We supply one big toy company, and every year they sit down with us and go through the terms again. For next season they want a talking puppy for babies from about twelve months. It sits up, and it sings, speaks and plays little games when a child presses a paw or the tummy, or pats its forehead. The tummy should light up. We'd make 60,000 a year. They'll question every hand operation, so I want simple assembly with hand tools, and a toy we can test complete, sound and all, before it's closed.

It has to stay within 130 mm wide, 80 deep and 155 high, ears included, weigh under 200 g with its cells, and stay sitting on a 10 degree slope. A 3 N press anywhere on a paw or the tummy surface must get an answer. It runs at 3 V on household cells that parents can buy anywhere, with a speaker of the half-watt class, and I'd like 8 hours of actual playing from a set.

It's for under-threes, so EN 71-1 applies in full. Plan on a 110 N push on anything that's meant to be pressed, a 90 N pull on an ear and a fall from 850 mm. Nothing that fits the 31.7 mm small-parts cylinder may come off. The battery compartment must need a tool, and any loosened fastener has to stay with the cover. The toy lives indoors and gets wiped with a damp cloth, never washed. How it's made and who makes the bits is open.

# The design

Positions are in mm: x from the middle, y rearward from the shells' joint, z up from the table.

**1. What a baby does to it**

The normal load is a 3 N fingertip, often at the edge of a button. The abuse loads are the 110 N push, the 90 N ear pull and the fall. At about 160 g the fall brings 0.16 × 9.81 × 0.85 = 1.3 J. The two cells carry 0.19 J of that; stopped within about 1.2 mm, they push with some 160 N. So the buttons need solid stops, the ears must bend, and the battery box and its door must hold the cells.

**2. Split front from back**

Left and right halves would run a seam through the face and the tummy button. I split the body at y = 0 instead. The front shell carries everything that a child presses, and the rear shell carries cells, switch and speaker. Six screws enter from behind, two of them under the cells.

Both shells are ABS with 2 mm walls. A 3 mm wall over roughly 350 cm² of skin would add 350 × 0.1 × 1.05 = 37 g and use up nearly all the mass allowance. A stepped lip, 1.5 mm high, closes the seam to crumbs.

**3. Two AAA cells, low in the back**

Coin cells are a swallowing hazard and can't give the 0.27 A peak. AA cells would make the door about 8 mm taller and push its screw eye up to z = 47, where the back has already curved in from its flat at y = 21. Two AAA cells in series fit crosswise at z = 12.5 and 23.5, where their weight steadies the large head.

Each conical spring is 7 mm free and 3.7 mm with a cell in, so at 1 N/mm it presses with 3.3 N. The contact dimples stand 0.45 mm behind the slots' lips, so a plus nub reaches them and the flat end of a reversed cell does not.

**4. Buttons that work at their edges**

A tact switch goes solid after a fraction of a millimetre and would need a spring between it and a button with useful travel. A silicone dome with a carbon pill is both switch and return spring. It closes after 0.45 mm of a 1.5 mm stroke.

The worst case on the tummy is a press at its lower tip. The button rocks about its top lug, and the stem moves 1.5 × 15.4 / 35.6 = 0.65 mm, which still closes the key.

The paw buttons sit on the soles of the hind feet. At 19 × 29 mm they would fit the small-parts cylinder, so all buttons go in from inside, behind flanges wider than their windows. The overlap is about 0.95 mm on the tummy and 0.75 mm on the inner side of a paw, with a tab behind the toe.

**5. Where 110 N goes**

The tummy button lands on the rim of the light cup. From there the load passes through the main board to its screws in the front bosses and to three ribbed posts of the rear shell, 0.15 mm behind the board. Each paw button lands on lugs and ribs of the rear shell. I estimate 23 mm² of contact there, so 110 / 23 = 4.8 MPa.

**6. Three small key boards, not one wide one**

The paw keys stand on boards at y = 0.5, the tummy key on one at y = -8.8. One flat board would need long stems and would have to span both feet. So the main board sits behind the tummy with its key and three LEDs, and each foot has a small board with two leads. One paw board design, turned half round, serves both feet.

**7. A forehead that feels a pat**

A fourth button would need another window, flange and stop in the face. A 20 × 30 mm copper foil stuck inside the forehead senses a hand through the wall, with no moving part.

**8. Sound from the back of the head**

The torso is full, so a 28 mm, 8 ohm, 0.5 W speaker sits behind 37 holes of 2 mm. With 4.7 ohm in series, 3 V drives 3 / 12.7 = 0.236 A, and the coil takes 0.236² × 8 = 0.45 W.

**9. Soft ears, trapped in the seam**

Hard ears would take a fall at their roots. Both ears and the band over the crown are one TPE moulding. A 6.4 mm bead lies behind a 3.6 mm gap between the shells, and each ear has two tabs over 5 mm posts. If the tabs alone carry the pull, shared evenly, each sees 45 N on (10 - 5.1) × 3.6 = 17.6 mm², or 2.6 MPa.

**10. A door that keeps its screw**

Three tabs hook under the shell below, and one M2.5 screw holds the top. A washer on the screw's waist keeps it in the door.

One screw leaves the door's upper corners free: I estimate that 30 N lifts one by 2 mm, and past the door's 2.2 mm thickness a child could get at the cells. But the door lies flush, and even pushed to one side it leaves a gap of only 2 × 0.2 + 2.2 × tan 2° = 0.48 mm, so small fingers can't grip an edge for a 90 N pull. Prying at the corners with a fingernail must still be tested, also after the fall. And 30 N is little beside the cells' 160 N, so before release each upper corner needs a hold of its own, such as a second and third captive screw.

**Making**

- Shells, buttons, cup, knob, clamp and door: ABS, injection moulded. 60,000 a year pays for steel moulds. The shells' bosses and ribs run along y with 0.5° of draft; the buttons have 1°.
- Ears: TPE, injection moulded.
- Key domes: silicone, compression moulded over bought pills.
- Battery contacts: 0.4 mm DC01 steel, stamped and nickel-plated.
- Foil and speaker cushion: die-cut. Boards: FR4, etched.
- Bought: speaker, slide switch, LEDs, JST SH plugs and sockets, springs, screws, nut, washer.
- Leads: 28 AWG. A 0.5 A resettable fuse and the slide switch lie in the red supply lead. The supply plug alone has three ways, so it enters no other socket.

**Assembly and service**

1. Front shell face down: foil, paw buttons, tummy button, light cup.
2. Main board and paw boards with their domes; screw them down. Plug in the foil and paw leads, then lay in the ears.
3. Rear shell: door nut, contacts (their tabs bent over behind the floor), knob, switch board, speaker and clamp.
4. Lay the shells base to base. The supply and speaker leads have 50 mm loops, so they plug in here and the whole toy is tested open, with 3 V fed to the battery contacts.
5. Close it and drive six screws.
6. Cells, then the door with its screw and washer.

Parents open only the door. For repair, the two lowest shell screws are reached with the cells out.

**Check against the brief**

- Size: met, about 117 × 68 × 139 mm against 130 × 80 × 155.
- Mass: met on an estimate of 160 g against 200 g; to be weighed.
- 10° slope: to be tested. The rails reach 13 mm forward, so a centre of mass over the seam may be 13 / tan 10° = 74 mm high.
- 3 N anywhere: the travel suffices on the tummy; the paws' edges and the dome's force are to be tested.
- Forehead pat: to be tested through the wall.
- Lit tummy, 3 V, half-watt speaker: met with three LEDs at (3 - 2) / 100 = 10 mA each, 2 × 1.5 V and a 0.5 W speaker.
- Songs, speech and games: not shown; the controller's sounds and games have yet to be worked out.
- 8 hours: to be tested. It needs 0.09 A × 8 h = 0.72 Ah; an AAA alkaline cell holds about 1 Ah. The touch circuit needs 2 V, so only what a cell gives above 1 V counts; that must be read from its discharge curve.
- EN 71-1, with the 110 N push, 90 N pull and 850 mm fall: to be tested. Its limit on loudness must be measured too; a larger series resistor would lower the sound.
- Small parts: every button is held from inside; to be confirmed after the abuse tests.
- Tool-only door with captive screw: the screw stays captive; tool-only stays open until the door's upper corners are held and have been tested by prying.
- Complete test before closing: met for sound, light and keys; the paw buttons' rear stops are in place only once it is closed.
- Simple assembly with hand tools: met with 17 screws, though leads are soldered and contact tabs bent by hand.
- Damp wiping: to be tested. Seam, buttons and speaker holes have no seals.

**Trade-offs I accept**

- The strip of shell beside each paw window is narrow. A 3 mm lip with ribs behind it backs it up, and the fall test must prove it. If the strip cracks, the window and its button must become narrower.
- The four two-way plugs can be swapped among themselves; the open test has to catch that.

design.py (build123d, millimetres) builds the pieces and their assembly, and ends with product, the parts list, where each made piece names the folder of its shop programs. Its other words: bodies: what moves as one, the first standing still; joins: how the copies of a body hold; joints: a tree, each at 0 in the pose drawn; holds_by: the pair that keeps a setting, or hand, or load; flexible: thin and springy; stops: copies that meet at the end of a range; springs: their two ends; cables: drawn only; order: each copy with the way it comes from, and how far; show: about six seconds of the product at work; set: formed after fitting; yearly: how many are made in a year; spec: the ratings, loads, sizes and flows of such a product; turn: leaves its place by turning. Part 1 of 2:

FILE: design.py
"""A seated talking toy with two paw buttons, a lit belly button and a touch-sensitive forelock."""

import math
from functools import cache

from build123d import *


# The shells meet in the plane y = 0 and are drawn along y. Left and right are the puppy's own: its left is +x.
WALL = 2.0
RIB = 1.2
DRAFT, BUTTON_DRAFT = 0.5, 1  # degrees: on bosses and the underside; on the buttons and their sleeves
LEAN, BUTTON_LEAN = (math.tan(math.radians(angle)) for angle in (DRAFT, BUTTON_DRAFT))
FAR = 45  # clear of the skin, to the front or the back

# Head and torso in level rows: z, half width, depth to the front, depth to the back, fullness in front and behind (2 is an ellipse)
HEAD = [
    (47.5, 12, 9, 7, 2.1, 2),
    (49.2, 23.5, 18.5, 15, 2.1, 2),
    (51.7, 32.5, 25, 21.5, 2.1, 2),
    (56, 41, 30.8, 27, 2.15, 2.05),
    (62, 47, 34.2, 31, 2.2, 2.1),
    (70, 49.3, 35.5, 32.5, 2.2, 2.15),  # cheeks and muzzle
    (75, 48.4, 34.8, 32.4, 2.2, 2.2),
    (79, 45.9, 33.3, 32.1, 2.27, 2.35),
    (83, 44.5, 32, 31.8, 2.33, 2.5),  # temples
    (92, 43.8, 30.3, 31.2, 2.4, 2.5),
    (102, 41.5, 28.2, 29.2, 2.4, 2.4),
    (111, 36.5, 24.5, 25.4, 2.3, 2.3),
    (118, 29.2, 19.6, 20.2, 2.2, 2.2),
    (123.5, 19, 12.8, 13.1, 2.1, 2.1),
    (126.3, 9, 6, 6.2, 2, 2),
    (127, 3, 2, 2, 2, 2),  # crown
]
TORSO = [
    (-1.5, 20, 11, 18, 2.8, 3),
    (0.8, 26.5, 17.5, 23.5, 2.8, 3.1),
    (4.5, 31, 24.2, 27.5, 2.5, 3.2),
    (10, 33.8, 29.5, 29.5, 2.25, 3.2),
    (17, 35, 31.6, 30, 2.2, 3.2),
    (24, 34.3, 31.3, 29.5, 2.2, 3.2),
    (32, 31.8, 29, 27.3, 2.2, 2.9),
    (39, 28.2, 25.7, 23.2, 2.2, 2.3),
    (45, 24.6, 22.2, 18.4, 2.2, 2),
    (49, 22.2, 19.5, 15.5, 2.15, 2),  # neck
    (55, 18.3, 15, 11.5, 2.1, 2),
]
HIP_BLEND = 3.5  # in the creases beside the hind feet
BACK = 21.0  # the flat of the back, which takes the door
BASE = 0.3  # the underside at the seam
RAIL_X, RAIL_W, RAIL_Y = 17, 2, (-13, 18)  # two level rails to sit on
FORELEG = [(27, 35, 5, 0), (24.5, 26, 7.5, 1.5), (21.5, 17.5, 9, 2.7), (18.5, 11, 9.5, 3.8)]  # shoulder to paw: x, z, half width, height
TOE_GROOVES = [((17.2, 14.2), (13.4, 10.4)), ((21.6, 10.2), (17.8, 6.4))]  # on a front paw, from end to end in x and z
TOE_GROOVE_W, TOE_GROOVE_DEEP = 1.5, 0.45

# A hind foot: its outline in the seam (x, z); it swells to the sole in front and to the haunch behind
FOOT = [(21.5, 19), (22.5, 8), (27, 1.2), (34, -0.6), (41.6, 1.3), (47.5, 5.7), (51.9, 11.4), (54.8, 17.6), (56, 24), (54.7, 30), (50.2, 34.9), (43, 38.4), (35.5, 39.5), (29, 36.3), (23.5, 29)]
TOE_CREASES, TOE_CREASE_W = [(39.4, 39.3, 1.0), (51.2, 34, 1.4)], 3.8  # x, z, depth
SOLE_AT, SOLE_SPLAY, SOLE_LEAN = (42, -10.4, 20), 29, 5  # degrees outward and back
HAUNCH = (31, 20, 13)

# Seam: a lip on the front shell lies in a rebate of the rear shell
LIP_H, LIP_IN, LIP_PLAY, REBATE_IN = 1.5, 1.05, 0.2, 0.95
TOE_LIP_H, TOE_LIP_Z = 3.0, (11.5, 29.5)  # beside a paw's window the lip is taller, and ribs of the rear shell stand behind it
ROOTS_IN = 1.5  # bosses and ribs are rooted this far under the skin

# Ears: the folded flap (x, z), the web behind it, and the band that joins them over the crown
FLAP = [(58.5, 106), (58.5, 114), (57.4, 121.3), (54, 126.4), (49, 129.3), (43.7, 130.9), (39, 134.8), (34, 138.3), (28.5, 139.3), (23, 137.9), (19, 133.8), (17, 128.5), (16.4, 123.5), (16.3, 119.7), (17.5, 116.5), (20.5, 115),
        (23.7, 116.6), (24.9, 120), (24.8, 124), (26.6, 126.8), (29.5, 126.5), (32, 123), (34, 117), (36.8, 110), (40.8, 103.2), (45.6, 96.9), (49.8, 92.7), (53.4, 90.8), (56.6, 91.6), (58.2, 94.4), (58.5, 99)]
FLAP_Y, FLAP_T, FLAP_EDGE = -1.0, 6.6, 3.3
WEB = [(20.5, 120), (20.5, 127), (27, 132), (37, 126), (49, 106), (49, 99.5), (44.6, 93.4), (42, 93.4), (36, 108)]
HOLLOW, HOLLOW_Y = [(20.5, 120), (20.5, 127), (27, 131), (36, 126), (42, 110), (36, 108)], -3.9  # the floor of the hollow beside the fold
DISH, DISH_R = (28.5, -2.5, 120.5), 24  # it is dished: its deepest point, and the radius
BAND_T, BAND_PROUD, BAND_END, BAND_TIP_R = 3.6, 0.5, 91, 1.6
KEEPER_T, KEEPER_IN = 6.4, (WALL + 0.35, WALL + 2.4)  # the bead of the band behind the wall
EAR_POSTS, EAR_POST_D, EAR_PIN_D, EAR_TAB_D = [(15, 117.5), (34.5, 100.5)], 5.0, 2.4, 10.0
EAR_GATE, EAR_GATE_D = (30, 110.8), 4.2  # a pad on the bead at each ear's root takes its gate
EAR_POST_TOP = BAND_T / 2 + 0.2
TUFT_R, TUFT_H = 1.4, 0.45  # raised triangles: x, z, turn
TUFTS = [(33, 135.2, 20), (27.8, 135.8, -10), (25.6, 132.2, 20), (21.2, 131.4, 60), (39.6, 130.2, 45), (35.8, 131.2, 15), (31, 131, 45), (20.4, 127, 15), (45.4, 126.8, 35), (40.8, 126, 15), (35.8, 125.6, 15),
         (50, 123, 15), (44.8, 121.7, 20), (40.4, 120.8, 15), (36.6, 120.8, 0), (53.8, 118.8, 15), (48.7, 117.5, 15), (43.4, 116.3, 20), (38.9, 115.8, 15), (55.6, 115, 20), (52.3, 113.2, 20), (47.5, 112, 35),
         (42, 112.3, 20), (55.6, 109, -25), (51.3, 107.9, 20), (47, 107.3, 20), (42.8, 106.9, 20), (55.2, 103.6, 20), (50.2, 102.4, 15), (46, 102.2, 0), (55, 98.8, -10), (50.4, 97, 15), (54.5, 94.2, 15)]

# Buttons
STROKE, PLAY, SLEEVE_T, FLANGE_W, FLANGE_T, CAP_WALL, CAP_SIDE = 1.5, 0.25, 1.3, 1.3, 1.2, 2.2, 1.8

# A paw button, about its own axis y, with the seat of its flange at y = 0
PAW_AT, PAW_TOE_IN = (41.2, -3.0, 21), 6
PAW = [(11.2, 1), (10.8, 5.3), (8.8, 8.8), (5.1, 11.7), (-0.1, 13.7), (-4.4, 13.3), (-6.8, 10.2), (-6.9, 5), (-6.6, -0.5), (-7.3, -6.5), (-7.8, -11.2), (-6.4, -14.5), (-2.7, -15.7), (2.4, -14.2), (6.4, -10.6), (9.1, -6.6), (10.6, -2.9)]
PAW_FACE, PAW_SLOPE, PAW_R, PAW_EDGE = (1.5, -7.6, -1), SOLE_SPLAY - PAW_TOE_IN, 100, 1.2  # the face is a shallow dome
PAW_FLANGE_W, PAW_FLANGE_TO, PAW_STEM_D = 1.1, 2.0, 3.2
TOE_TAB, TOE_TAB_Z = 12.3, (1, 5)  # the flange goes on as a tab behind the toe: its reach and its ends
RELIEF_H, STAR_ROUND = 0.6, 0.3
# Quaver: middle of the head, tilt of the stem and of the flag. Stars: x, z, radius, turn. Each as seen from the front.
NOTE_HEAD, NOTE_STEM, NOTE_BOW, NOTE_FLAG = 3.4, (13, 1.1), 0.6, (6.6, 3.4)
RELIEFS = {
    1: ((-0.9, -9.6), -8, -22, [(3, 7, 2.2, 5), (-0.9, -0.9, 2.4, 10)]),
    -1: ((2.2, -9.8), 37, 28, [(1.5, 8.2, 2.3, 35), (-5, -4.8, 2.1, 0)]),
}

# The belly button: half of its outline (x, z), and the ball that its face is cut from
BELLY_HALF = [(2.3, 12.7), (4.9, 14.9), (10, 20.2), (14.8, 26.6), (18, 33), (18.8, 38.2), (17.1, 41.8), (12.9, 44.5), (7, 45.8)]
BELLY = [(0, 11.9), *BELLY_HALF, (0, 46.1), *[(-x, z) for x, z in reversed(BELLY_HALF)]]
BELLY_CENTRE, BELLY_R, BELLY_EDGE = (0, 4.9, 20.6), 37.5, 0.8
BELLY_SEAT, BELLY_KEY_Z, BELLY_FLANGE_TO, BELLY_LUG_W, BELLY_STEM = -15.4, 32, 39, 12, 4.4
BELLY_FILLET, BELLY_CORE_TIP = 1.0, (0, 12.2)  # inside, the face meets the side wall in a radius, and the tip is blunter
GUIDE_EYE = (8.2, 5.8)  # outside and bore
BEAD_PITCH, BEAD_TOP, BEAD_R, BEAD_H = 3.3, 41, 1.6, 0.55
BEAD_ROWS = [8, 9, 10, 9, 8, 7, 4, 3, 2]

# Key dome: the pill meets its contact after 0.45, less than a third of the stroke, so that a button which is pressed at its edge closes it too
DOME_D, DOME_BORE, DOME_BASE, DOME_KEY_D, DOME_H, DOME_WEB, DOME_PRELOAD = 10.0, 7.2, 1.0, 4.6, 4.4, 0.7, 0.3
DOME_KNEE = 2.3
PILL_D, PILL_T, PILL_GAP = 3.5, 0.5, 0.75
PEG_D, PEG_BARB, PEG_H, PEG_AT, PEG_HOLE = 1.3, 1.7, 3.0, 4.25, 1.2
PEG_TAIL = (0.9, 4.5)  # diameter and length of the end that a peg is pulled in by

# Screws (size, length, head, head height) and their bosses; two diameters of full thread grip in the plastic
SHELL_SCREW, INNER_SCREW, DOOR_SCREW = (2.6, 10, 4.9, 2.16), (2.3, 8, 4.4, 1.91), (2.5, 8, 5.0, 2.1)
DOOR_WAIST, DOOR_THREAD = 1.9, 3.7  # the door's screw is a captive one: its waist, and the length of its thread
SHELL_BOSS, INNER_BOSS = (5.2, 2.0), (4.6, 1.8)  # outside, pilot
SHELL_BOSSES = [(24, -8, 108), (33, -12, 66), (16, -17, 12.5)]  # x, top, z
WELL_D, WELL_FLOOR, WELL_RIM, WELL_HOLE = 5.4, 1.8, 1.0, 2.9
PIN_D, PIN_H, PIN_HOLE, PIN_OFF, PIN_RIB = 1.4, 2.8, 1.6, 3.4, 1.6  # pins that locate a board; beside a screw, each stands on a rib of the boss

# Boards and what stands on them
BOARD_T, BOARD_CORNER, WIRE_D, WIRE_HOLE = 1.2, 1.5, 0.8, 0.9
MAIN_Y, MAIN_SCREW, MAIN_HOLE, MAIN_PIN = -8.8, (20.5, 26), 2.9, (15.5, 29.4)
BACKER, BACKER_W, BACKER_LOW_Z, BACKER_GAP = (15.6, 42.4), 4.4, 13.9, 0.15  # ribs behind the main board
MAIN_HALF = [(9.8, 13), (9.8, 19), (24, 19), (24, 35), (18, 45)]
LEDS, LED_PITCH, LED_HOLE = [(-11.5, 38.5), (11.5, 38.5), (0, 19)], 2.54, 0.9
SOCKETS = {"supply": (6, 16.4), "speaker": (-6, 16.4), "touch": (-4, 41.6), "left paw": (17.3, 33.2), "right paw": (-17.3, 33.2)}
WAYS, SUPPLY_WAYS = 2, 3  # the supply's plug is wider, with its middle way empty, so that it enters no other socket
SOCKET, PLUG, PLUG_PITCH = (3.0, 2.9, 4.25), (2.0, 1.8, 5.0), 1.0  # JST SH; each way after the first adds a pitch to the width
SOCKET_FLOOR, SOCKET_OFF, PLUG_GRIP = 1.3, 0.45, 0.06
CUP_T, CUP_EAR_W, LED = 1.2, 8.0, (3.8, 3.0, 5.2)  # LED: flange, lens, height
PAW_BOARD_Y, PAW_KEY_X, PAW_SCREW, INNER_HOLE = 0.5, 41.3, (28, 7), 2.5
PAW_BOARD = [(-16.4, -10.3), (-9, -10.3), (6, -6.3), (6, 6.3), (-9, 10.3), (-16.4, 10.3)]  # about the key
PAW_WIRES = [(-8.6, -1.3), (-8.6, 1.3)]
STOP_RIBS, STOP_LUGS = (35, PAW_KEY_X), [(4.2, 9.5), (31.6, 35.6)]  # x of two ribs behind a paw button, and z of the lugs on each
TOE_RIBS, TOE_RIB_REACH = (13.5, 18.3, 23.4, 28), 3.6  # z of four more under its outer rim, and how far they stand in from the wall
FORK_Z, FORK, FORK_TIPS = 51.5, (7, 1.2, 4), (-10, 6)  # wire slots in the neck: width, slot, depth
BAY_FORK = (8.3, 1.3, 9)  # and two on the battery box: x, tip, z

# Touch foil behind the whole forelock, from the brow to the crown, on a land that is round about x
FOIL, FOIL_T, FOIL_CORNER = (20, 30), 0.1, 3
FOIL_AXIS, FOIL_R, FOIL_RISE = (2.6, 96), 28.8, 40  # y and z of the axis; degrees above level
LAND_END, LAND_RIM = -5, (1.0, 0.9)  # the land ends short of the ears' bead; width and height of the rim that places the foil

# Speaker, in the back of the head
SPEAKER_Y, SPEAKER_Z, SPEAKER_D, SPEAKER_H, SPEAKER_RIM, SPEAKER_RIM_H = 26.2, 88, 28, 5, 2, 0.6
SPEAKER_TRAY, SPEAKER_FLOOR, SPEAKER_CUP, SPEAKER_VENT, SPEAKER_SHEET = 2.6, 22, 13.5, 2.2, 0.5
SEAT_D, SEAT_H, SEAT_OPEN = SPEAKER_D + 0.3, 2.4, 25.4
GRILLE_D, GRILLE_PITCH = 2.0, 3.6
CUSHION_D, CUSHION_T, CUSHION_SQUEEZE = 11, 3, 1.0
CLAMP_X, CLAMP, CLAMP_T, CLAMP_RIB_H, CLAMP_COLLAR = 19.5, (48, 12), 1.6, 3, 2
CLAMP_Y = SPEAKER_Y - SPEAKER_H - CUSHION_T + CUSHION_SQUEEZE
SPEAKER_TAG_R, SPEAKER_TAG_PITCH = (SPEAKER_FLOOR + SPEAKER_CUP) / 4, 2.7

# Battery box for two IEC LR03 (AAA) cells, 10.5 x 44.5 at most, with a nub of 0.8 at least.
# A dimple lies 0.45 behind the lips of its slot: every nub reaches it, and the flat end of a reversed cell does not
CELL_D, CELL_L, CELL_NUB = 10.3, 44.3, (3.7, 1.2)
BAY_Z, CELL_PITCH, BAY_L, BAY_WALL, BAY_FLOOR = 18, 11, 49.8, 1.6, 7.4
BAY_CORNER, BAY_FILLET = 1.0, BAY_WALL / 2  # inside: from wall to wall, and round the floor
CELL_Y = BAY_FLOOR + CELL_D / 2
CONTACT_T, CONTACT_W, CONTACT_H, CONTACT_CORNER, DIMPLE = 0.4, 9.2, 9.8, 0.6, (2.4, 1.0)
TAIL_W, TAIL_RUN, TAIL_BEND, TAIL_LEG = 2.8, 0.95, 35, 5  # a tab goes through the floor and is bent aside; its end stands free for the lead
TAIL_HOLE, TAIL_HOLE_AT = 1.0, 1.4  # from its end
CONTACT_SLOT, SLOT_CORNER, CONTACT_LAP = 0.8, 0.3, 1.0  # a plate lies on the flat between the round corners of its slot
SPRING_D, SPRING_TIP, SPRING_WIRE, SPRING_FREE = 5.5, 3.4, 0.4, 7  # conical: its tip lies within the 4.3 flat of a cell's minus pole
SPRING_L = BAY_L - 2 * CONTACT_T - DIMPLE[1] - CELL_L
DOOR, DOOR_T, DOOR_CORNER, DOOR_PLAY = (51.6, 25), 2.2, 2.5, 0.2
DOOR_SEAT = BACK - DOOR_T
DOOR_TABS, DOOR_TAB, DOOR_HOOK = (-15.5, 0, 15.5), (8, 2.4, 1.8), BACK - WALL - 0.1  # x; width, reach, thickness; the face that lies under the shell's wall
DOOR_LEAD_IN = (0.4, 0.5)  # on the tip of a tab: depth, length
DOOR_RIB_H, DOOR_RIB_Z, DOOR_RIBS, CRADLE_R = 2.3, 10, (2.8, 12.3, 21.7), 5.45  # ribs along the cells, and x of those that cradle them
DOOR_SCREW_AT, DOOR_EAR_D, DOOR_NECK, DOOR_SINK, DOOR_FLOOR, DOOR_HOLE = (0, 34.4), 8.0, 7.0, 2.1, 1.4, 2.7
NUT, KEEPER_WASHER = (5.0, 2.0), (4.5, DOOR_WAIST, 0.5)  # ISO 4032 M2.5; DIN 6799: outside, groove, thickness
DOOR_BOSS_Y = BACK - DOOR_SINK - DOOR_FLOOR
NUT_Y, NUT_PLAY = DOOR_BOSS_Y - 2.8, 0.15  # the switch board shuts the nut in its pocket

# Power switch above the door
SWITCH_AT, SWITCH_TRAVEL = (11.4, 35.3), 2
SWITCH_HOLES = [(8.6, -1), (-20.6, -1)]  # about the switch
SWITCH, LEVER, SWITCH_PINS, SWITCH_LEGS = (8.6, 4.4, 4.5), (2, 1.5, 2), (-2, 0, 2), (-4.1, 4.1)
SWITCH_PIN_HOLE, SWITCH_LEG_HOLE = 0.9, 1.5
KNOB, KNOB_FLANGE, KNOB_PROUD, KNOB_LEAD_IN = (4.2, 3.8), (9.6, 5.2, 1.0), 1.2, 0.6
KNOB_LAND = BACK - WALL - 0.6
KNOB_FLOAT, KNOB_OVERRUN = 0.4, 0.3  # the slot is longer than the switch's travel at each end
SWITCH_Y = KNOB_LAND - KNOB_FLANGE[2] - KNOB_FLOAT - SWITCH[2]
SWITCH_BOARD, SWITCH_WIRES = [(12, -3.9), (12, 1), (8.5, 4.3), (-24, 4.3), (-24, -3.9)], [(-5.3, 2.4), (5.3, 2.4)]  # about the switch

ON_END = (Align.CENTER, Align.CENTER, Align.MIN)
HANGING = (Align.CENTER, Align.CENTER, Align.MAX)


# ---------------------------------------------------------------- curves and lofts

def through(rows, count, closed=False):
    """count rows at even steps along a fair curve through the given ones."""
    rows = [*rows, rows[0]] if closed else list(rows)
    steps = [math.dist(a[:4], b[:4]) for a, b in zip(rows, rows[1:])]
    rates = [[(v - u) / h for u, v in zip(a, b)] for a, b, h in zip(rows, rows[1:], steps)]
    slopes, last = [*rates, rates[-1]], len(steps)
    for _ in range(30):
        for k in range(not closed, last):
            g, h = steps[k - 1], steps[k]
            slopes[k] = [(h * (3 * p - a) + g * (3 * q - b)) / (2 * (g + h)) for p, q, a, b in zip(rates[k - 1], rates[k], slopes[(k - 1) % last], slopes[k + 1])]
        if closed:
            slopes[last] = slopes[0]
        else:
            slopes[0], slopes[last] = ([(3 * r - s) / 2 for r, s in zip(rates[i], slopes[j])] for i, j in ((0, 1), (-1, -2)))
    out = []
    for i in range(count):
        s, k = i * sum(steps) / (count - (not closed)), 0
        while k < last - 1 and s > steps[k]:
            s, k = s - steps[k], k + 1
        t, h = s / steps[k], steps[k]
        out.append([(1 + 2 * t) * (1 - t) ** 2 * a + t * (1 - t) ** 2 * h * p + t * t * (3 - 2 * t) * b + t * t * (t - 1) * h * q for a, b, p, q in zip(rows[k], rows[k + 1], slopes[k], slopes[k + 1])])
    return out


def full_round(angle, fullness):
    """A point of the unit superellipse."""
    c, s = math.cos(angle), math.sin(angle)
    size = (abs(c) ** fullness + abs(s) ** fullness) ** (1 / fullness)
    return c / size, s / size


def level_ring(row, count):
    """The points round one row, from the middle of the back."""
    z, half, front, back, full_front, full_back = row
    turns = [2 * math.pi * (k / count + 0.25) for k in range(count)]
    units = [full_round(t, full_back if math.sin(t) > 0 else full_front) for t in turns]
    return [Vector(half * u, (back if v > 0 else front) * v, z) for u, v in units]


def sunk(rings, wall):
    """Level rings, moved into the body by wall; the first and the last stay level."""
    out = []
    for ring, below, above in zip(rings, [rings[0], *rings], [*rings[1:], rings[-1]]):
        out.append([p - (ring[(k + 1) % len(ring)] - ring[k - 1]).cross(above[k] - below[k]).normalized() * wall for k, p in enumerate(ring)])
    for i in (0, -1):
        z = sum(p.Z for p in out[i]) / len(out[i])
        out[i] = [Vector(p.X, p.Y, z) for p in out[i]]
    return out


def inset(outline, by):
    """A closed outline, drawn anticlockwise, moved inward."""
    ways = [Vector(a[1] - b[1], b[0] - a[0]).normalized() for a, b in zip([outline[-1], *outline], [*outline[1:], outline[0]])]
    return [(u + by * w.X, v + by * w.Y) for (u, v), w in zip(outline, ways)]


def lofted(rings):
    return Solid.make_loft([Wire([Edge.make_spline(ring, periodic=True, parameters=list(range(len(ring) + 1)))]) for ring in rings])


def drawn(outline, y0, y1, grown=0.0, lean=BUTTON_LEAN):
    """A prism along y, grown all round at y0, that narrows toward y1 by its draft."""
    return lofted([[Vector(x, y, z) for x, z in inset(outline, abs(y - y0) * lean - grown)] for y in (y0, y1)])


def post(x, z, tip, root, d, lean=LEAN):
    """A round post along y, d across at its tip, that widens toward its root."""
    stand, length = Plane((x, tip, z), x_dir=(0.6, 0, 0.8), z_dir=(0, root - tip, 0)), abs(root - tip)
    return Solid.make_cone(d / 2, d / 2 + length * lean, length, stand) if lean else Solid.make_cylinder(d / 2, length, stand)


def pad(x, z, tip, root, size, corner=0.0, taper=DRAFT, edge=0.0):
    """An oblong block along y, of that size at its tip, that widens toward its root; edge rounds the rim of the tip."""
    with BuildPart() as block:
        for y in (tip, root):
            more = abs(y - tip) * math.tan(math.radians(taper))
            with BuildSketch(at_depth(y)), Locations((x, z)):
                if corner:
                    RectangleRounded(size[0] + 2 * more, size[1] + 2 * more, corner + more)
                else:
                    Rectangle(size[0] + 2 * more, size[1] + 2 * more)
        loft(ruled=True)
        if edge:
            fillet(block.edges().group_by(Axis.Y)[0 if tip < root else -1], edge)
    return block.part


def pilot(x, z, top, floor, d):
    """The hole of a screw boss, with its lead-in."""
    return post(x, z, floor, top, d + 0.05 - 2 * LEAN * abs(top - floor)) + post(x, z, top + math.copysign(0.4, floor - top), top - math.copysign(0.1, floor - top), d, 1)


def collar(x, z, face, rim, boss_d):
    """A ring on a face, which centres on the top of a boss."""
    way = math.copysign(1, rim - face)
    return post(x, z, rim, face, boss_d + 2 * RIB) - post(x, z, face, rim + way * 0.1, boss_d + 0.2, 0.15 / abs(rim - face))


def pin(x, z, face, way):
    """A pointed pin that locates a board; way is along y."""
    with BuildPart(Plane((x, face, z), z_dir=(0, way, 0))) as part:
        Cylinder(PIN_D / 2, PIN_H - 0.6, align=ON_END)
        with Locations((0, 0, PIN_H - 0.6)):
            Cone(PIN_D / 2, PIN_D / 2 - 0.25, 0.6, align=ON_END)
    return part.part


def pin_on_rib(boss, at, top, root):
    """Such a pin beside a boss, on a rib that is level with its top."""
    size = [abs(a - b) + PIN_RIB for a, b in zip(boss, at)]
    return pad(*[(a + b) / 2 for a, b in zip(boss, at)], top, root, size, PIN_RIB / 2 - 0.1) + pin(*at, top, math.copysign(1, top - root))


def at_depth(y):
    """The plane across y in which a sketch has the puppy's x and z; it faces the front."""
    return Plane.XZ.offset(-y)


def bump(t):
    return max(1 - t * t, 0) ** 2


def other_side(shape):
    return shape.mirror(Plane.YZ)


def both(places):
    return [(side * x, *rest) for x, *rest in places for side in (1, -1)]


# ---------------------------------------------------------------- the skin, and the same shape wall further in

@cache
def head(wall):
    return lofted(sunk([level_ring(row, 40) for row in through(HEAD, 44)], wall))


@cache
def torso(wall):
    leg = through(FORELEG, 40)
    swell = lambda p: 0.8 * sum((high * bump((math.hypot(abs(p.X) - x, p.Z - z) / half) ** 2)) ** 8 for x, z, half, high in leg) ** (1 / 8)
    return lofted(sunk([[p - Vector(0, swell(p) * (p.Y < 0), 0) for p in level_ring(row, 136)] for row in through(TORSO, 48)], wall))


@cache
def foot(wall):
    plain, rings = through(FOOT, 84, closed=True), []
    creases = [sum(deep * bump(math.dist(p, (x, z)) / TOE_CREASE_W) for x, z, deep in TOE_CREASES) for p in plain]
    sole = lambda x, z: -SOLE_AT[1] - (x - SOLE_AT[0]) * math.tan(math.radians(SOLE_SPLAY)) - (z - SOLE_AT[2]) * math.tan(math.radians(SOLE_LEAN))
    for step in range(-12, 13):
        behind = step > 0
        size, depth = full_round(math.radians(step * 6.5), 2.5 if behind else 3.6)
        middle, ring = (HAUNCH if behind else SOLE_AT)[::2], []
        for p, q, crease in zip(inset(plain, wall), inset(plain, wall + 1), creases):
            x, z = (m + (a + (b - a) * crease * size**4 - m) * size for m, a, b in zip(middle, p, q))
            ring.append(Vector(x, depth * ((HAUNCH[1] if behind else sole(x, z)) - wall), z))
        rings.append(ring)
    return lofted(rings)


@cache
def figure(wall):
    """Head, torso and hind feet as one solid, flat underneath and behind."""
    floor, back = BASE + wall, BACK - wall
    with BuildPart() as body:
        add([torso(wall), foot(wall), other_side(foot(wall))])
        if not wall:
            fillet([edge for edge in faces().sort_by(SortBy.AREA)[-1].edges() if abs(edge.center().X) > TORSO[0][1] + 1 > edge.bounding_box().size.X], HIP_BLEND)
        with BuildSketch(Plane.YZ):
            Polygon((-FAR, floor + FAR * LEAN), (0, floor), (back, floor + back * LEAN), (back, 60), (-FAR, 60), align=None)
        extrude(amount=70, both=True, mode=Mode.INTERSECT)
        add(head(wall))
    return body.part


def skin_at(x, z, side, wall=0):
    """Where a line along y leaves the figure, in front (side -1) or behind (1), and the normal there."""
    return max(figure(wall).find_intersection_points(Axis((x, 0, z), (0, 1, 0))), key=lambda hit: side * hit[0].Y)


def beyond(side):
    """All that lies behind the front shell's rim (side 1), or before the rear shell's (-1). Both rims stand back for the ears' band."""
    with BuildPart() as room:
        with BuildSketch(Plane.YZ):
            step = -side * BAND_T / 2
            Polygon(*[(0, -30), (side * 70, -30), (side * 70, 160), (step, 160), (step, BAND_END), (0, BAND_END)][::side], align=None)
            fillet(vertices().sort_by_distance((step, BAND_END))[0], BAND_TIP_R)
        extrude(amount=90, both=True)
    return room.part


def seam_step(wall, more):
    """The inner part of the wall, from just before the seam to the end of the lip, or more beyond it."""
    low, high = TOE_LIP_Z
    toe = Solid.make_box(20, TOE_LIP_H + more + 0.5, high - low + 2 * more, Plane((PAW_AT[0], -0.5, low - more)))
    return figure(wall) & Solid.make_box(140, LIP_H + more + 0.5, BAND_END + 9.5 + 5 * more, Plane((-70, -0.5, -10))).fuse(toe, other_side(toe))


def lip():
    return seam_step(LIP_IN, 0)


def rebate():
    return seam_step(REBATE_IN, LIP_PLAY)


def rails(side):
    length = abs(RAIL_Y[side > 0])
    return [Solid.make_box(RAIL_W, length, 1.2, Plane((x - RAIL_W / 2, min(side * length, 0), 0))) for x in (RAIL_X, -RAIL_X)]


def toe_grooves():
    """Spindles, sunk a little into the front paws."""
    out = []
    for a, b in TOE_GROOVES:
        (middle, normal), run = skin_at((a[0] + b[0]) / 2, (a[1] + b[1]) / 2, -1), skin_at(*b, -1)[0] - skin_at(*a, -1)[0]
        along, r = (run - normal * run.dot(normal)).normalized(), TOE_GROOVE_W / 2
        with BuildPart() as spindle:
            with BuildSketch():
                with BuildLine():
                    ThreePointArc((-run.length, 0), (0, r), (run.length, 0))
                    Line((run.length, 0), (-run.length, 0))
                make_face()
            revolve(axis=Axis.X)
        groove = Plane(middle + normal * (r - TOE_GROOVE_DEEP), x_dir=along, z_dir=along.cross(normal)) * spindle.part
        out += [groove, other_side(groove)]
    return out


# ---------------------------------------------------------------- front shell

PAW_OUTLINE, BELLY_OUTLINE = through(PAW[8:] + PAW[:8], 44, closed=True), through(BELLY, 80, closed=True)


def paw_place(side):
    return Location((side * PAW_AT[0], *PAW_AT[1:]), (0, 0, side * PAW_TOE_IN))


def paw_window():
    return paw_place(1) * drawn(PAW_OUTLINE, FLANGE_T + 0.6, -16, PLAY + 0.1)


def belly_window():
    return drawn(BELLY_OUTLINE, BELLY_SEAT + 1, -FAR + 8, PLAY + 0.1)


def paw_sleeve():
    """Drawn along y; toward the toes and the heel it runs into the wall."""
    outline = [(PAW_AT[0] + x + 0.9, PAW_AT[2] + z - 0.7) for x, z in PAW_OUTLINE]
    return drawn(outline, -22, 2, PLAY + SLEEVE_T + 1.25, LEAN) - paw_place(1) * Solid.make_box(60, 20, 60, Plane((-30, 0, -30)))


def toe_pocket():
    """Room in the wall for the tab behind a paw button's toe."""
    (low, high), edge = TOE_TAB_Z, PAW_AT[0] + TOE_TAB + 0.2
    return pad(edge - 2, PAW_AT[2] + (low + high) / 2, -4, 0.5, (4, high - low + 2 * PLAY), taper=0) & paw_place(1) * Solid.make_box(60, 20, 60, Plane((-30, 0, -30)))


def foil_land(rim, lift):
    """The patch behind the foil, wider by rim, and the round of its land, which stands in by lift."""
    low = FOIL_AXIS[1] + FOIL_R * math.sin(math.radians(FOIL_RISE) - FOIL[1] / 2 / FOIL_R) - 0.3 - rim
    patch = pad(0, low + FOIL[1] / 2, -32, LAND_END + 0.5 * (not rim), (FOIL[0] + 2 * (0.3 + rim), FOIL[1]), FOIL_CORNER + rim)
    return patch, Solid.make_cylinder(FOIL_R - lift, 40, Plane((-20, *FOIL_AXIS), x_dir=(0, 1, 0), z_dir=(1, 0, 0)))


def wire_fork(x, tip, z, root):
    """A slotted rib, which holds leads clear of the seam and the posts."""
    way = math.copysign(1, root - tip)
    return pad(x, z, tip, root, (FORK[0], RIB)) - pad(x, z, tip + way * FORK[2], tip - way, (FORK[1], 4))


def front_bosses():
    """x, top, z and sizes of each."""
    paws = [(PAW_SCREW[0], PAW_BOARD_Y, PAW_AT[2] + way * PAW_SCREW[1]) for way in (1, -1)]
    return [
        *[(*at, SHELL_BOSS) for at in both([*SHELL_BOSSES, (MAIN_SCREW[0], MAIN_Y - CUP_T, MAIN_SCREW[1])])],
        *[(*at, INNER_BOSS) for at in both(paws)],
        *[(x, EAR_POST_TOP, z, (EAR_POST_D, EAR_PIN_D + 0.2)) for x, z in both(EAR_POSTS)],
    ]


@cache
def front_fittings():
    """All that stands inside the front shell; it reaches out through the skin, where it is cut off."""
    patch, land = foil_land(*LAND_RIM)
    paw_pins = [pin_on_rib((x, PAW_AT[2] + way * z), (x, PAW_AT[2] + way * (z + PIN_OFF)), PAW_BOARD_Y, -FAR) for x, z in both([PAW_SCREW]) for way in (1, -1)]
    return [
        drawn(BELLY_OUTLINE, -FAR + 8, BELLY_SEAT, PLAY + SLEEVE_T + 0.3, LEAN), paw_sleeve(), other_side(paw_sleeve()), patch - land, wire_fork(0, FORK_TIPS[0], FORK_Z, -28), *paw_pins,
        *[post(x, z, top, -FAR, d) for x, top, z, (d, _) in front_bosses()],
    ]


@cache
def front_pockets():
    patch, land = foil_land(0, 0)
    return [patch & land, toe_pocket(), other_side(toe_pocket()), *[pilot(x, z, top, skin_at(x, z, -1, WALL)[0].Y + 1, d) for x, top, z, (_, d) in front_bosses()]]


@cache
def front_outside():
    with BuildPart() as outside:
        add(figure(0))
        add(beyond(1), mode=Mode.SUBTRACT)
        add(rails(-1))
        add(toe_grooves(), mode=Mode.SUBTRACT)
    return outside.part


@cache
def make_front_shell():
    with BuildPart() as shell:
        add([front_outside(), lip()])
        add(figure(WALL), mode=Mode.SUBTRACT)
        add([fitting & figure(ROOTS_IN) for fitting in front_fittings()])
        add([*front_pockets(), belly_window(), paw_window(), other_side(paw_window())], mode=Mode.SUBTRACT)
    return shell.part


# ---------------------------------------------------------------- rear shell

CELL_ZS = (BAY_Z - CELL_PITCH / 2, BAY_Z + CELL_PITCH / 2)
SWITCH_NOTCHES = [(x + math.copysign(PIN_OFF, x), z) for x, z in SWITCH_HOLES]
SWITCH_SCREWS, SWITCH_PEGS = ([(SWITCH_AT[0] + x, SWITCH_AT[1] + z) for x, z in places] for places in (SWITCH_HOLES, SWITCH_NOTCHES))


def well_tube(x, top, z):
    """It reaches to the front shell's boss, and its rim centres on it."""
    return post(x, z, top - WELL_RIM, FAR, WELL_D + 2 * RIB) - post(x, z, top, top - WELL_RIM - 0.1, SHELL_BOSS[0] + 0.2, 0.15)


def paw_stroke():
    """All that lies before the back of a paw button at the end of its stroke."""
    return paw_place(1) * Solid.make_box(40, 10, 50, Plane((-20, FLANGE_T + STROKE - 10, -25)))


def stop_rib(x):
    """It backs a paw board, and its two lugs end the button's stroke at the heel and the top."""
    with BuildPart() as rib:
        add(pad(x, PAW_AT[2], PAW_BOARD_Y + BOARD_T + 0.05, 24, (RIB, 44)))
        add([pad(x, (low + high) / 2, -3, 4, (RIB - 0.2, high - low)) for low, high in STOP_LUGS])
        add(paw_stroke(), mode=Mode.SUBTRACT)
    return rib.part


def toe_rib(z):
    """It stands square to the wall, ends a paw button's stroke at the outer rim, and backs the front shell's lip."""
    wall, normal = max(foot(WALL).find_intersection_points(Axis((PAW_AT[0], TOE_LIP_H, z), (1, 0, 0))), key=lambda hit: hit[0].X)
    place, floor = Location((wall.X, 0, z), (0, -math.degrees(math.atan2(normal.Z, normal.X)), 0)), TOE_LIP_H + LIP_PLAY + 0.1
    with BuildPart() as rib:
        add(pad(0, 0, -1, 18, (2 * TOE_RIB_REACH, RIB)))
        with BuildSketch():  # the groove for the lip, with its lead-in
            Polygon((-0.9, -2), (5, -2), (5, floor), (-0.1, floor), (-0.1, LIP_H + 0.3), (-0.9, -0.5), align=None)
        extrude(amount=RIB, both=True, mode=Mode.SUBTRACT)
    return place * rib.part - paw_stroke()


def backers():
    """Three ribbed posts behind the main board take a hard push on the belly button, so that the board cannot tip about its screws."""
    tip, floor = MAIN_Y + BOARD_T + BACKER_GAP, BAY_FLOOR - BAY_WALL / 2
    crosses = [pad(x, z, tip, FAR, (BACKER_W, RIB)) + pad(x, z, tip, FAR, (RIB, BACKER_W)) for x, z in both([BACKER])]
    return [*crosses, pad(0, BACKER_LOW_Z, tip, floor, (1.5 * BACKER_W, RIB)) + pad(0, BACKER_LOW_Z - BACKER_W / 2, tip, floor, (RIB, BACKER_W))]


def speaker_seat():
    with BuildPart() as seat:
        add(post(0, SPEAKER_Z, SPEAKER_Y - SEAT_H, FAR, SEAT_D + 2 * RIB))
        add([post(0, SPEAKER_Z, SPEAKER_Y, SPEAKER_Y - SEAT_H - 1, SEAT_D, 0.05), post(0, SPEAKER_Z, FAR + 1, SPEAKER_Y - 1, SEAT_OPEN)], mode=Mode.SUBTRACT)
    return seat.part


@cache
def rear_fittings():
    """All that stands inside the rear shell."""
    recess = [size + 2 * (DOOR_PLAY + BAY_WALL) for size in DOOR]
    paw_stops = [*map(stop_rib, STOP_RIBS), *map(toe_rib, TOE_RIBS)]
    return [
        *[well_tube(*at) for at in both(SHELL_BOSSES)],
        pad(0, BAY_Z, BAY_FLOOR - BAY_WALL, FAR, (BAY_L + 2 * BAY_WALL, 2 * CELL_PITCH + 2 * BAY_WALL), BAY_CORNER + BAY_WALL, edge=BAY_WALL),
        pad(0, BAY_Z, DOOR_SEAT - BAY_WALL, FAR, recess, DOOR_CORNER + BAY_WALL),
        post(*DOOR_SCREW_AT, DOOR_BOSS_Y - BAY_WALL, FAR, DOOR_EAR_D + 2 * (DOOR_PLAY + RIB)),
        pad(DOOR_SCREW_AT[0], BAY_Z + DOOR[1] / 2 + 1, DOOR_BOSS_Y - BAY_WALL, FAR, (DOOR_NECK + 2 * (DOOR_PLAY + RIB), 4)),
        post(*DOOR_SCREW_AT, SWITCH_Y, FAR, DOOR_EAR_D + 0.4),
        pad(*SWITCH_AT, KNOB_LAND, FAR, (2 * SWITCH_HOLES[0][0], KNOB_FLANGE[1] + 2)),
        *[post(*screw, SWITCH_Y, FAR, INNER_BOSS[0]) + pin_on_rib(screw, at, SWITCH_Y, FAR) for screw, at in zip(SWITCH_SCREWS, SWITCH_PEGS)],
        speaker_seat(), *[post(x, SPEAKER_Z, CLAMP_Y, FAR, INNER_BOSS[0]) for x in (CLAMP_X, -CLAMP_X)],
        *[post(x, z, EAR_POST_TOP, FAR, EAR_PIN_D + 1.2) + post(x, z, -EAR_POST_TOP, EAR_POST_TOP + 1, EAR_PIN_D) for x, z in both(EAR_POSTS)],
        *paw_stops, *map(other_side, paw_stops), *backers(),
        wire_fork(0, FORK_TIPS[1], FORK_Z, 28), *[wire_fork(*at, BAY_FLOOR - BAY_WALL / 2) for at in both([BAY_FORK])],
    ]


@cache
def rear_pockets():
    """Hollows that open to the inside."""
    with BuildPart() as nut_pocket:
        with BuildSketch(at_depth(NUT_Y)), Locations(DOOR_SCREW_AT):
            RegularPolygon((NUT[0] + NUT_PLAY) / 2, 6, major_radius=False)
        extrude(amount=NUT_Y - SWITCH_Y + 0.5, taper=-BUTTON_DRAFT)
    edge = BAY_Z - DOOR[1] / 2 - DOOR_PLAY
    return [
        nut_pocket.part,
        *[pilot(x, z, SWITCH_Y, BACK - RIB, INNER_BOSS[1]) for x, z in SWITCH_SCREWS],
        *[pilot(x, SPEAKER_Z, CLAMP_Y, CLAMP_Y + INNER_SCREW[1], INNER_BOSS[1]) for x in (CLAMP_X, -CLAMP_X)],
        *[pad(x, edge - 0.05 - DOOR_TAB[1] / 2, BACK - WALL, DOOR_SEAT - BAY_WALL - 0.5, (DOOR_TAB[0] + 1.2, DOOR_TAB[1])) for x in DOOR_TABS],
    ]


def battery_bay():
    """Room for the cells, a ridge between them, and a lipped slot for each contact."""
    end, top = BAY_L / 2, BACK + 1
    lips = end - CONTACT_SLOT - RIB + 0.15
    with BuildPart() as bay:
        add(pad(0, BAY_Z, BAY_FLOOR, top, (2 * lips, 2 * CELL_PITCH), BAY_CORNER, edge=BAY_FILLET))
        for side, z, wide in [(1, CELL_ZS[0], CONTACT_W), (1, CELL_ZS[1], CONTACT_W), (-1, BAY_Z, CONTACT_W + CELL_PITCH)]:
            add(pad(side * (end - CONTACT_SLOT / 2), z, BAY_FLOOR, top, (CONTACT_SLOT, wide + 2 * SLOT_CORNER), SLOT_CORNER))
            add(pad(side * (end - CONTACT_SLOT / 2), z, BAY_FLOOR - BAY_WALL - 0.5, BAY_FLOOR, (CONTACT_SLOT, TAIL_W + 0.3), taper=0))
            add(pad(side * lips, z, BAY_FLOOR, top, (3, wide - 2 * CONTACT_LAP)))
        add(pad(0, BAY_Z, BAY_FLOOR + 2.4, BAY_FLOOR - 0.1, (2 * lips - 8, 1), taper=10), mode=Mode.SUBTRACT)
    return bay.part


@cache
def rear_recesses():
    """Hollows that open to the outside: screw wells, battery box, door seat, switch slot and grille."""
    edge = BAY_Z - DOOR[1] / 2 - DOOR_PLAY
    grille = [(ring * GRILLE_PITCH * math.cos(a), SPEAKER_Z + ring * GRILLE_PITCH * math.sin(a)) for ring in range(4) for a in [math.tau * k / max(6 * ring, 1) for k in range(max(6 * ring, 1))]]
    return [
        *[post(x, z, top + WELL_FLOOR, FAR if z > BAY_Z else BAY_FLOOR + 0.5, WELL_D) + post(x, z, top - 0.5, top + WELL_FLOOR + 1, WELL_HOLE, 0) for x, top, z in both(SHELL_BOSSES)],
        battery_bay(),
        pad(0, BAY_Z, DOOR_SEAT, BACK + 1, [size + 2 * DOOR_PLAY for size in DOOR], DOOR_CORNER + DOOR_PLAY, 2),
        pad(DOOR_SCREW_AT[0], DOOR_SCREW_AT[1] - DOOR_EAR_D / 2, DOOR_BOSS_Y, BACK + 1, (DOOR_NECK + 2 * DOOR_PLAY, DOOR_EAR_D), taper=2),
        *[pad(x, edge + 1.15, DOOR_HOOK - DOOR_TAB[2] - 0.9, BACK + 1, (DOOR_TAB[0] + 0.6, 2.5)) for x in DOOR_TABS],  # room for the tabs to swing in
        post(*DOOR_SCREW_AT, DOOR_BOSS_Y, BACK + 1, DOOR_EAR_D + 2 * DOOR_PLAY, 0.035)
        + post(*DOOR_SCREW_AT, DOOR_BOSS_Y - KEEPER_WASHER[2] - 0.2, BACK, KEEPER_WASHER[0] + 0.8) + post(*DOOR_SCREW_AT, NUT_Y - 0.5, BACK, WELL_HOLE, 0),
        pad(*SWITCH_AT, KNOB_LAND - 0.3, BACK + 1, (KNOB[0] + SWITCH_TRAVEL + 2 * KNOB_OVERRUN, KNOB[1] + 0.4), 0.6),
        *[post(x, z, skin_at(x, z, 1, WALL)[0].Y - 0.7, FAR - 8, GRILLE_D) for x, z in grille],
    ]


@cache
def rear_outside():
    with BuildPart() as outside:
        add(figure(0))
        add(beyond(-1), mode=Mode.SUBTRACT)
        add(rails(1))
    return outside.part


@cache
def make_rear_shell():
    with BuildPart() as shell:
        add(rear_outside())
        add(rebate(), mode=Mode.SUBTRACT)
        add(figure(WALL), mode=Mode.SUBTRACT)
        add([fitting & figure(ROOTS_IN) for fitting in rear_fittings()])
        add(rear_pockets(), mode=Mode.SUBTRACT)
        add(rear_recesses(), mode=Mode.SUBTRACT)
    return shell.part


# ---------------------------------------------------------------- ears

def crown(inward, down_to=BAND_END + 0.1):
    """The head's outline in the seam, moved inward, as a face."""
    half = [(row[1], row[0]) for row in through(HEAD, 44) if row[0] > BAND_END - 12]
    arch = inset([*half, *[(-x, z) for x, z in reversed(half)]], inward)[1:-1]
    with BuildSketch() as face:
        with BuildLine():
            Spline(arch)
            Line(arch[-1], arch[0])
        make_face()
        split(bisect_by=Plane.ZX.offset(down_to))
    return face.sketch


@cache
def make_ears():
    outline = through(FLAP, 96, closed=True)
    turns = [math.radians(a) for a in range(-84, 85, 14)]
    front = FLAP_Y - FLAP_T / 2
    with BuildPart() as ear:
        with BuildSketch(at_depth(0)):
            Polygon(*HOLLOW[::-1], align=None)
        extrude(amount=-HOLLOW_Y)
        with Locations(Vector(DISH) - Vector(0, DISH_R, 0)):
            Sphere(DISH_R, mode=Mode.SUBTRACT)
        add(lofted([[Vector(x, FLAP_Y + FLAP_T / 2 * math.sin(a), z) for x, z in inset(outline, FLAP_EDGE * (1 - math.cos(a)))] for a in turns]))
        with BuildSketch(at_depth(front + 1)):
            for x, z, turn in TUFTS:
                with Locations((x, z)):
                    RegularPolygon(TUFT_R + 0.6, 3, rotation=-90 - turn)
        extrude(amount=1 + TUFT_H, taper=12)
        with BuildSketch(at_depth(0)):
            add(crown(-0.2, BAND_END - 4))
        extrude(amount=FLAP_T, both=True, mode=Mode.SUBTRACT)
    with BuildPart() as ears:
        with BuildSketch(at_depth(0)):  # band, webs and the tabs that go over the posts
            add(crown(-BAND_PROUD))
            Polygon(*WEB[::-1], align=None)
            Polygon(*[(-x, z) for x, z in WEB], align=None)
            add(crown(KEEPER_IN[0] + 0.6, BAND_END - 4), mode=Mode.SUBTRACT)
            with Locations(*both(EAR_POSTS)):
                Circle(EAR_TAB_D / 2)
                Circle(EAR_POST_D / 2 + 0.05, mode=Mode.SUBTRACT)
        extrude(amount=BAND_T / 2, both=True)
        fillet(edges().group_by(Axis.Z)[0].filter_by(Axis.X), BAND_TIP_R)
        with BuildSketch(at_depth(0)):  # the bead behind the wall
            add(crown(KEEPER_IN[0], BAND_END + 2.5))
            add(crown(KEEPER_IN[1], BAND_END - 4), mode=Mode.SUBTRACT)
            with Locations(*both([EAR_GATE])):
                Circle(EAR_GATE_D / 2)
        extrude(amount=KEEPER_T / 2, both=True)
        add([ear.part, other_side(ear.part)])
    return ears.part


# ---------------------------------------------------------------- buttons

def paw_ball(side, lift):
    """The ball that a paw button's face is cut from."""
    into = Vector(-side * math.tan(math.radians(PAW_SLOPE)), 1, -math.tan(math.radians(SOLE_LEAN))).normalized()
    return Solid.make_sphere(PAW_R + lift, Plane(Vector(side * PAW_FACE[0], *PAW_FACE[1:]) + into * PAW_R, x_dir=(0, 1, 0), z_dir=(1, 0, 0)))


def relief(side):
    """A quaver and two stars, as seen from the front."""
    (x, z), stem_tilt, flag_tilt, stars = RELIEFS[side]
    foot_of_stem = Vector(x, z) + Vector(NOTE_HEAD - NOTE_STEM[1] / 2 - 0.1, 0).rotate(Axis.Z, stem_tilt)
    top = foot_of_stem + Vector(0, NOTE_STEM[0] - 1).rotate(Axis.Z, stem_tilt)
    with BuildSketch() as leaf:
        with BuildLine():
            for way in (1, -1):
                ThreePointArc((-NOTE_FLAG[0] / 2, 0), (0, way * NOTE_FLAG[1] / 2), (NOTE_FLAG[0] / 2, 0))
        make_face()
        fillet(vertices(), 0.5)
    with BuildSketch() as starry:
        for u, v, r, turn in stars:
            Polygon(*[Vector(u, v) + Vector(0, (r + STAR_ROUND, 0.55 * r)[k % 2]).rotate(Axis.Z, turn + 36 * k) for k in range(10)], align=None)
        fillet(vertices(), STAR_ROUND)
    with BuildSketch() as marks:
        with Locations((x, z)):
            Circle(NOTE_HEAD)
        SlotArc(Edge.make_three_point_arc(foot_of_stem, (foot_of_stem + top) / 2 + Vector(NOTE_BOW, 0).rotate(Axis.Z, stem_tilt), top), NOTE_STEM[1])
        add(Location(top + Vector(NOTE_FLAG[0] / 2 - 0.4, -0.1).rotate(Axis.Z, flag_tilt), flag_tilt) * leaf.sketch)
        add(starry.sketch)
    return marks.sketch


def paw_stem_tip():
    """Where the stem meets the key dome, in the button's own frame."""
    return (paw_place(1).inverse() * Pos(PAW_KEY_X, PAW_BOARD_Y - DOME_H + DOME_PRELOAD, PAW_AT[2])).position


def paw_outline(side):
    return [(side * x, z) for x, z in PAW_OUTLINE][::side]


@cache
def paw_hollow(side):
    tip = paw_stem_tip()
    with BuildPart() as hollow:
        add(drawn(paw_outline(side), FLANGE_T + 1, -16, 0.1 - CAP_SIDE))
        add(paw_ball(side, -CAP_WALL), mode=Mode.INTERSECT)
        add(post(side * tip.X, tip.Z, tip.Y, -16, PAW_STEM_D, BUTTON_LEAN), mode=Mode.SUBTRACT)
    return hollow.part


@cache
def paw_outside(side):
    with BuildPart() as flange:
        add(drawn(paw_outline(side), FLANGE_T, 0, PAW_FLANGE_W))
        split(bisect_by=Plane((side * PAW_FLANGE_TO, 0, 0), z_dir=(-side, 0, 0)))
        add(pad(side * (TOE_TAB - 1), sum(TOE_TAB_Z) / 2, 0, FLANGE_T, (2, TOE_TAB_Z[1] - TOE_TAB_Z[0]), taper=0))
    with BuildPart() as marks:
        with BuildSketch(at_depth(0)):
            add(relief(side))
        extrude(amount=16)
        add(paw_ball(side, RELIEF_H), mode=Mode.INTERSECT)
    with BuildPart() as cap:
        add(drawn(paw_outline(side), FLANGE_T, -16, 0.05))
        add(paw_ball(side, 0), mode=Mode.INTERSECT)
        fillet(cap.faces().filter_by(GeomType.SPHERE).edges(), PAW_EDGE)
        add([flange.part, marks.part])
    return cap.part


def paw_button(side):
    with BuildPart() as button:
        add(paw_outside(side))
        add(paw_hollow(side), mode=Mode.SUBTRACT)
    return button.part


def make_left_paw_button():
    return paw_button(1)


def make_right_paw_button():
    return paw_button(-1)


def ball(r):
    return Solid.make_sphere(r, Plane(BELLY_CENTRE, x_dir=(0, 1, 0), z_dir=(1, 0, 0)))

def beads():
    """Rows of beads on the inner face, which spread the light."""
    out, r = [], BELLY_R - CAP_WALL + BEAD_R - BEAD_H
    for row, count in enumerate(BEAD_ROWS):
        z = BEAD_TOP - row * BEAD_PITCH * math.sqrt(3) / 2
        for x in [(k - (count - 1) / 2) * BEAD_PITCH for k in range(count)]:
            if math.hypot(x, z - BELLY_KEY_Z) > BELLY_STEM - 0.4:
                y = BELLY_CENTRE[1] - math.sqrt(r * r - x * x - (z - BELLY_CENTRE[2]) ** 2)
                out.append(Solid.make_sphere(BEAD_R, Plane((x, y, z), x_dir=(0, -1, 0), z_dir=(1, 0, 0))))
    return out


@cache
def make_belly_button():
    back = BELLY_SEAT + FLANGE_T
    with BuildPart() as hollow:
        add(drawn(through([BELLY_CORE_TIP, *BELLY[1:]], 80, closed=True), back + 2, -FAR + 8, 0.1 - CAP_SIDE))
        add(ball(BELLY_R - CAP_WALL), mode=Mode.INTERSECT)
        fillet(hollow.faces().filter_by(GeomType.SPHERE).edges(), BELLY_FILLET)
        add(beads(), mode=Mode.SUBTRACT)
        add([pad(0, BELLY_KEY_Z, MAIN_Y - DOME_H + DOME_PRELOAD, -FAR + 10, size) for size in ((BELLY_STEM, 1), (1, BELLY_STEM))], mode=Mode.SUBTRACT)
    with BuildPart() as flange:
        add(drawn(BELLY_OUTLINE, back, BELLY_SEAT, FLANGE_W))
        with Locations((BELLY_LUG_W / 2, back, BELLY_FLANGE_TO), (-BELLY_LUG_W / 2 - 20, back, BELLY_FLANGE_TO)):  # the shoulders leave no room for it
            Box(20, 6, 20, align=(Align.MIN, Align.CENTER, Align.MIN), mode=Mode.SUBTRACT)
        with BuildSketch(at_depth(back)):  # two eyes, which ride on the board's bosses
            with Locations((0, MAIN_SCREW[1])):
                SlotCenterToCenter(2 * MAIN_SCREW[0], GUIDE_EYE[0])
            with Locations(*both([MAIN_SCREW])):
                Circle(GUIDE_EYE[1] / 2, mode=Mode.SUBTRACT)
        extrude(amount=FLANGE_T)
    with BuildPart() as button:
        add(drawn(BELLY_OUTLINE, back, -FAR + 8, 0.1))
        add(ball(BELLY_R), mode=Mode.INTERSECT)
        fillet(button.faces().filter_by(GeomType.SPHERE).edges(), BELLY_EDGE)
        add(flange.part)
        add(pad(0, BELLY_KEY_Z, MAIN_Y - DOME_H + DOME_PRELOAD, back - 1, (BELLY_STEM + 1, BELLY_STEM + 1)))
        add(hollow.part, mode=Mode.SUBTRACT)
    return button.part


@cache
def make_light_cup():
    """A reflecting tray, which centres on the bosses and locates the main board. Its rim ends the belly button's stroke."""
    rim, floor = BELLY_SEAT + FLANGE_T + STROKE, MAIN_Y - CUP_T
    with BuildPart() as cup:
        add(drawn(BELLY_OUTLINE, MAIN_Y, rim, 0.2))
        with BuildSketch(at_depth(MAIN_Y)), Locations((0, MAIN_SCREW[1])):
            SlotCenterToCenter(2 * MAIN_SCREW[0], CUP_EAR_W)
        extrude(amount=CUP_T)
        add(drawn(BELLY_OUTLINE, rim - 0.5, floor, 0.1 - CAP_SIDE, 0.03), mode=Mode.SUBTRACT)
        with BuildSketch(at_depth(MAIN_Y)):
            for places, d in ((both([MAIN_SCREW]), MAIN_HOLE), (LEDS, LED[0] + 0.5), ([(0, BELLY_KEY_Z)], DOME_D + 0.6)):
                with Locations(*places):
                    Circle(d / 2)
        extrude(amount=CUP_T, mode=Mode.SUBTRACT)
        add([collar(x, z, floor, floor - WELL_RIM, SHELL_BOSS[0]) for x, z in both([MAIN_SCREW])])
        add([pin(x, z, MAIN_Y, 1) for x, z in both([MAIN_PIN])])
    return cup.part


@cache
def make_key_dome():
    """It stands on its board at z = 0. The sloping web folds, and springs the button back."""
    key, bore, under = DOME_KEY_D / 2, DOME_BORE / 2, PILL_GAP + PILL_T / 2
    with BuildPart() as dome:
        with BuildSketch(Plane.XZ):
            Polygon((0, PILL_GAP + PILL_T), (PILL_D / 2, PILL_GAP + PILL_T), (PILL_D / 2, under), (key - 0.1, under), (key, DOME_KNEE), (bore, DOME_BASE - 0.2), (bore, 0), (DOME_D / 2, 0), (DOME_D / 2, DOME_BASE),
                    (bore + DOME_WEB, DOME_BASE), (key, DOME_KNEE + 1.5 * DOME_WEB), (key - 0.1, DOME_H), (0, DOME_H), align=None)
        revolve(axis=Axis.Z)
        Box(1.2, DOME_D + 1, 0.3, align=ON_END, mode=Mode.SUBTRACT)  # air vents
        with GridLocations(2 * PEG_AT, 0, 2, 1):  # pegs, which are pulled by their tails until their barbs stand behind the board
            Cylinder(PEG_D / 2, BOARD_T + 0.2, align=HANGING)
            with Locations((0, 0, -BOARD_T - 0.2)):
                Cone(PEG_TAIL[0] / 2, PEG_BARB / 2, PEG_H - BOARD_T - 0.2, align=HANGING)
            Cylinder(PEG_TAIL[0] / 2, PEG_H + PEG_TAIL[1], align=HANGING)
    return dome.part


def make_carbon_pill():
    with BuildPart() as pill, Locations((0, 0, PILL_GAP)):
        Cylinder(PILL_D / 2, PILL_T, align=ON_END)
    return pill.part


@cache
def make_switch_knob():
    """Its flange slides on the land at z = 0; the pocket under it takes the switch's lever."""
    top = BACK - KNOB_LAND + KNOB_PROUD
    with BuildPart() as knob:
        with BuildSketch():
            RectangleRounded(*KNOB_FLANGE[:2], 1.2)
        extrude(amount=-KNOB_FLANGE[2])
        for z in (0, top):
            with BuildSketch(Plane.XY.offset(z)):
                RectangleRounded(*[side - 2 * z * BUTTON_LEAN for side in KNOB], 0.6 - z * BUTTON_LEAN)
        loft(ruled=True)
        with Locations((0, 0, top + 0.2)), GridLocations(1.5, 0, 2, 1):  # grip
            Cylinder(0.5, KNOB[1] + 1, rotation=(90, 0, 0), mode=Mode.SUBTRACT)
        with BuildSketch(Plane.XY.offset(-KNOB_FLANGE[2])):
            Rectangle(LEVER[0] + 0.2, LEVER[1] + 0.3)
        extrude(amount=LEVER[2] + 0.2, taper=1, mode=Mode.SUBTRACT)
        chamfer(faces().sort_by(Axis.Z)[0].inner_wires()[0].edges(), KNOB_LEAD_IN)
    return knob.part


# ---------------------------------------------------------------- battery door, contacts, clamp and foil

@cache
def make_battery_door():
    """A ribbed plate, with three tabs along its lower edge and the screw in the middle of the upper."""
    edge = BAY_Z - DOOR[1] / 2
    wide, reach, thick = DOOR_TAB
    neck = DOOR_SCREW_AT[1] - BAY_Z - DOOR_RIB_Z
    with BuildPart() as door:
        with BuildSketch(at_depth(DOOR_SEAT)), Locations((0, BAY_Z)):
            with GridLocations(0, DOOR_RIB_Z, 1, 3):
                Rectangle(2 * DOOR_RIBS[-1] + RIB, RIB)
            with Locations(*both([(x, 0) for x in DOOR_RIBS])):
                Rectangle(RIB, 2 * DOOR_RIB_Z)
        extrude(amount=DOOR_RIB_H)
        with BuildSketch(Plane.YZ), Locations(*[(CELL_Y, z) for z in CELL_ZS]):
            Circle(CRADLE_R)
        extrude(amount=DOOR[0] / 2, both=True, mode=Mode.SUBTRACT)
        with BuildSketch(at_depth(BACK)), Locations((0, BAY_Z)):
            RectangleRounded(*DOOR, DOOR_CORNER)
        extrude(amount=DOOR_T)
        add([post(*DOOR_SCREW_AT, DOOR_BOSS_Y, BACK, DOOR_EAR_D - 0.1), pad(DOOR_SCREW_AT[0], DOOR_SCREW_AT[1] - neck / 2, DOOR_BOSS_Y, BACK, (DOOR_NECK, neck))])
        add([post(*DOOR_SCREW_AT, BACK - DOOR_SINK, BACK + 1, DOOR_SCREW[2] + 0.4), post(*DOOR_SCREW_AT, DOOR_BOSS_Y - 1, BACK, DOOR_HOLE, 0)], mode=Mode.SUBTRACT)
        root, under = BAY_Z - DOOR_RIB_Z, DOOR_HOOK - thick
        with BuildSketch(*[Plane.YZ.offset(x) for x in DOOR_TABS]):  # the tabs hook under the shell's wall
            Polygon((DOOR_HOOK, root), (under, root), (under, edge - reach), (DOOR_HOOK - DOOR_LEAD_IN[0], edge - reach), (DOOR_HOOK, edge - reach + DOOR_LEAD_IN[1]), align=None)
        extrude(amount=wide / 2, both=True)
    return door.part


TAIL_FLAT = TAIL_RUN + math.radians(TAIL_BEND) * 1.5 * CONTACT_T + TAIL_LEG


def contact_plate(cells, tail):
    """The outline of a plate with a tab of that length, and its dimples; y points out of the box."""
    half, low = (CONTACT_W + (cells - 1) * CELL_PITCH) / 2, BAY_FLOOR - CELL_Y
    right = [(TAIL_W / 2, low - tail), (TAIL_W / 2, low), (half, low), (half, low + CONTACT_H)]
    return [*right, *[(-x, y) for x, y in reversed(right)]], [((k - (cells - 1) / 2) * CELL_PITCH, 0) for k in range(cells)]
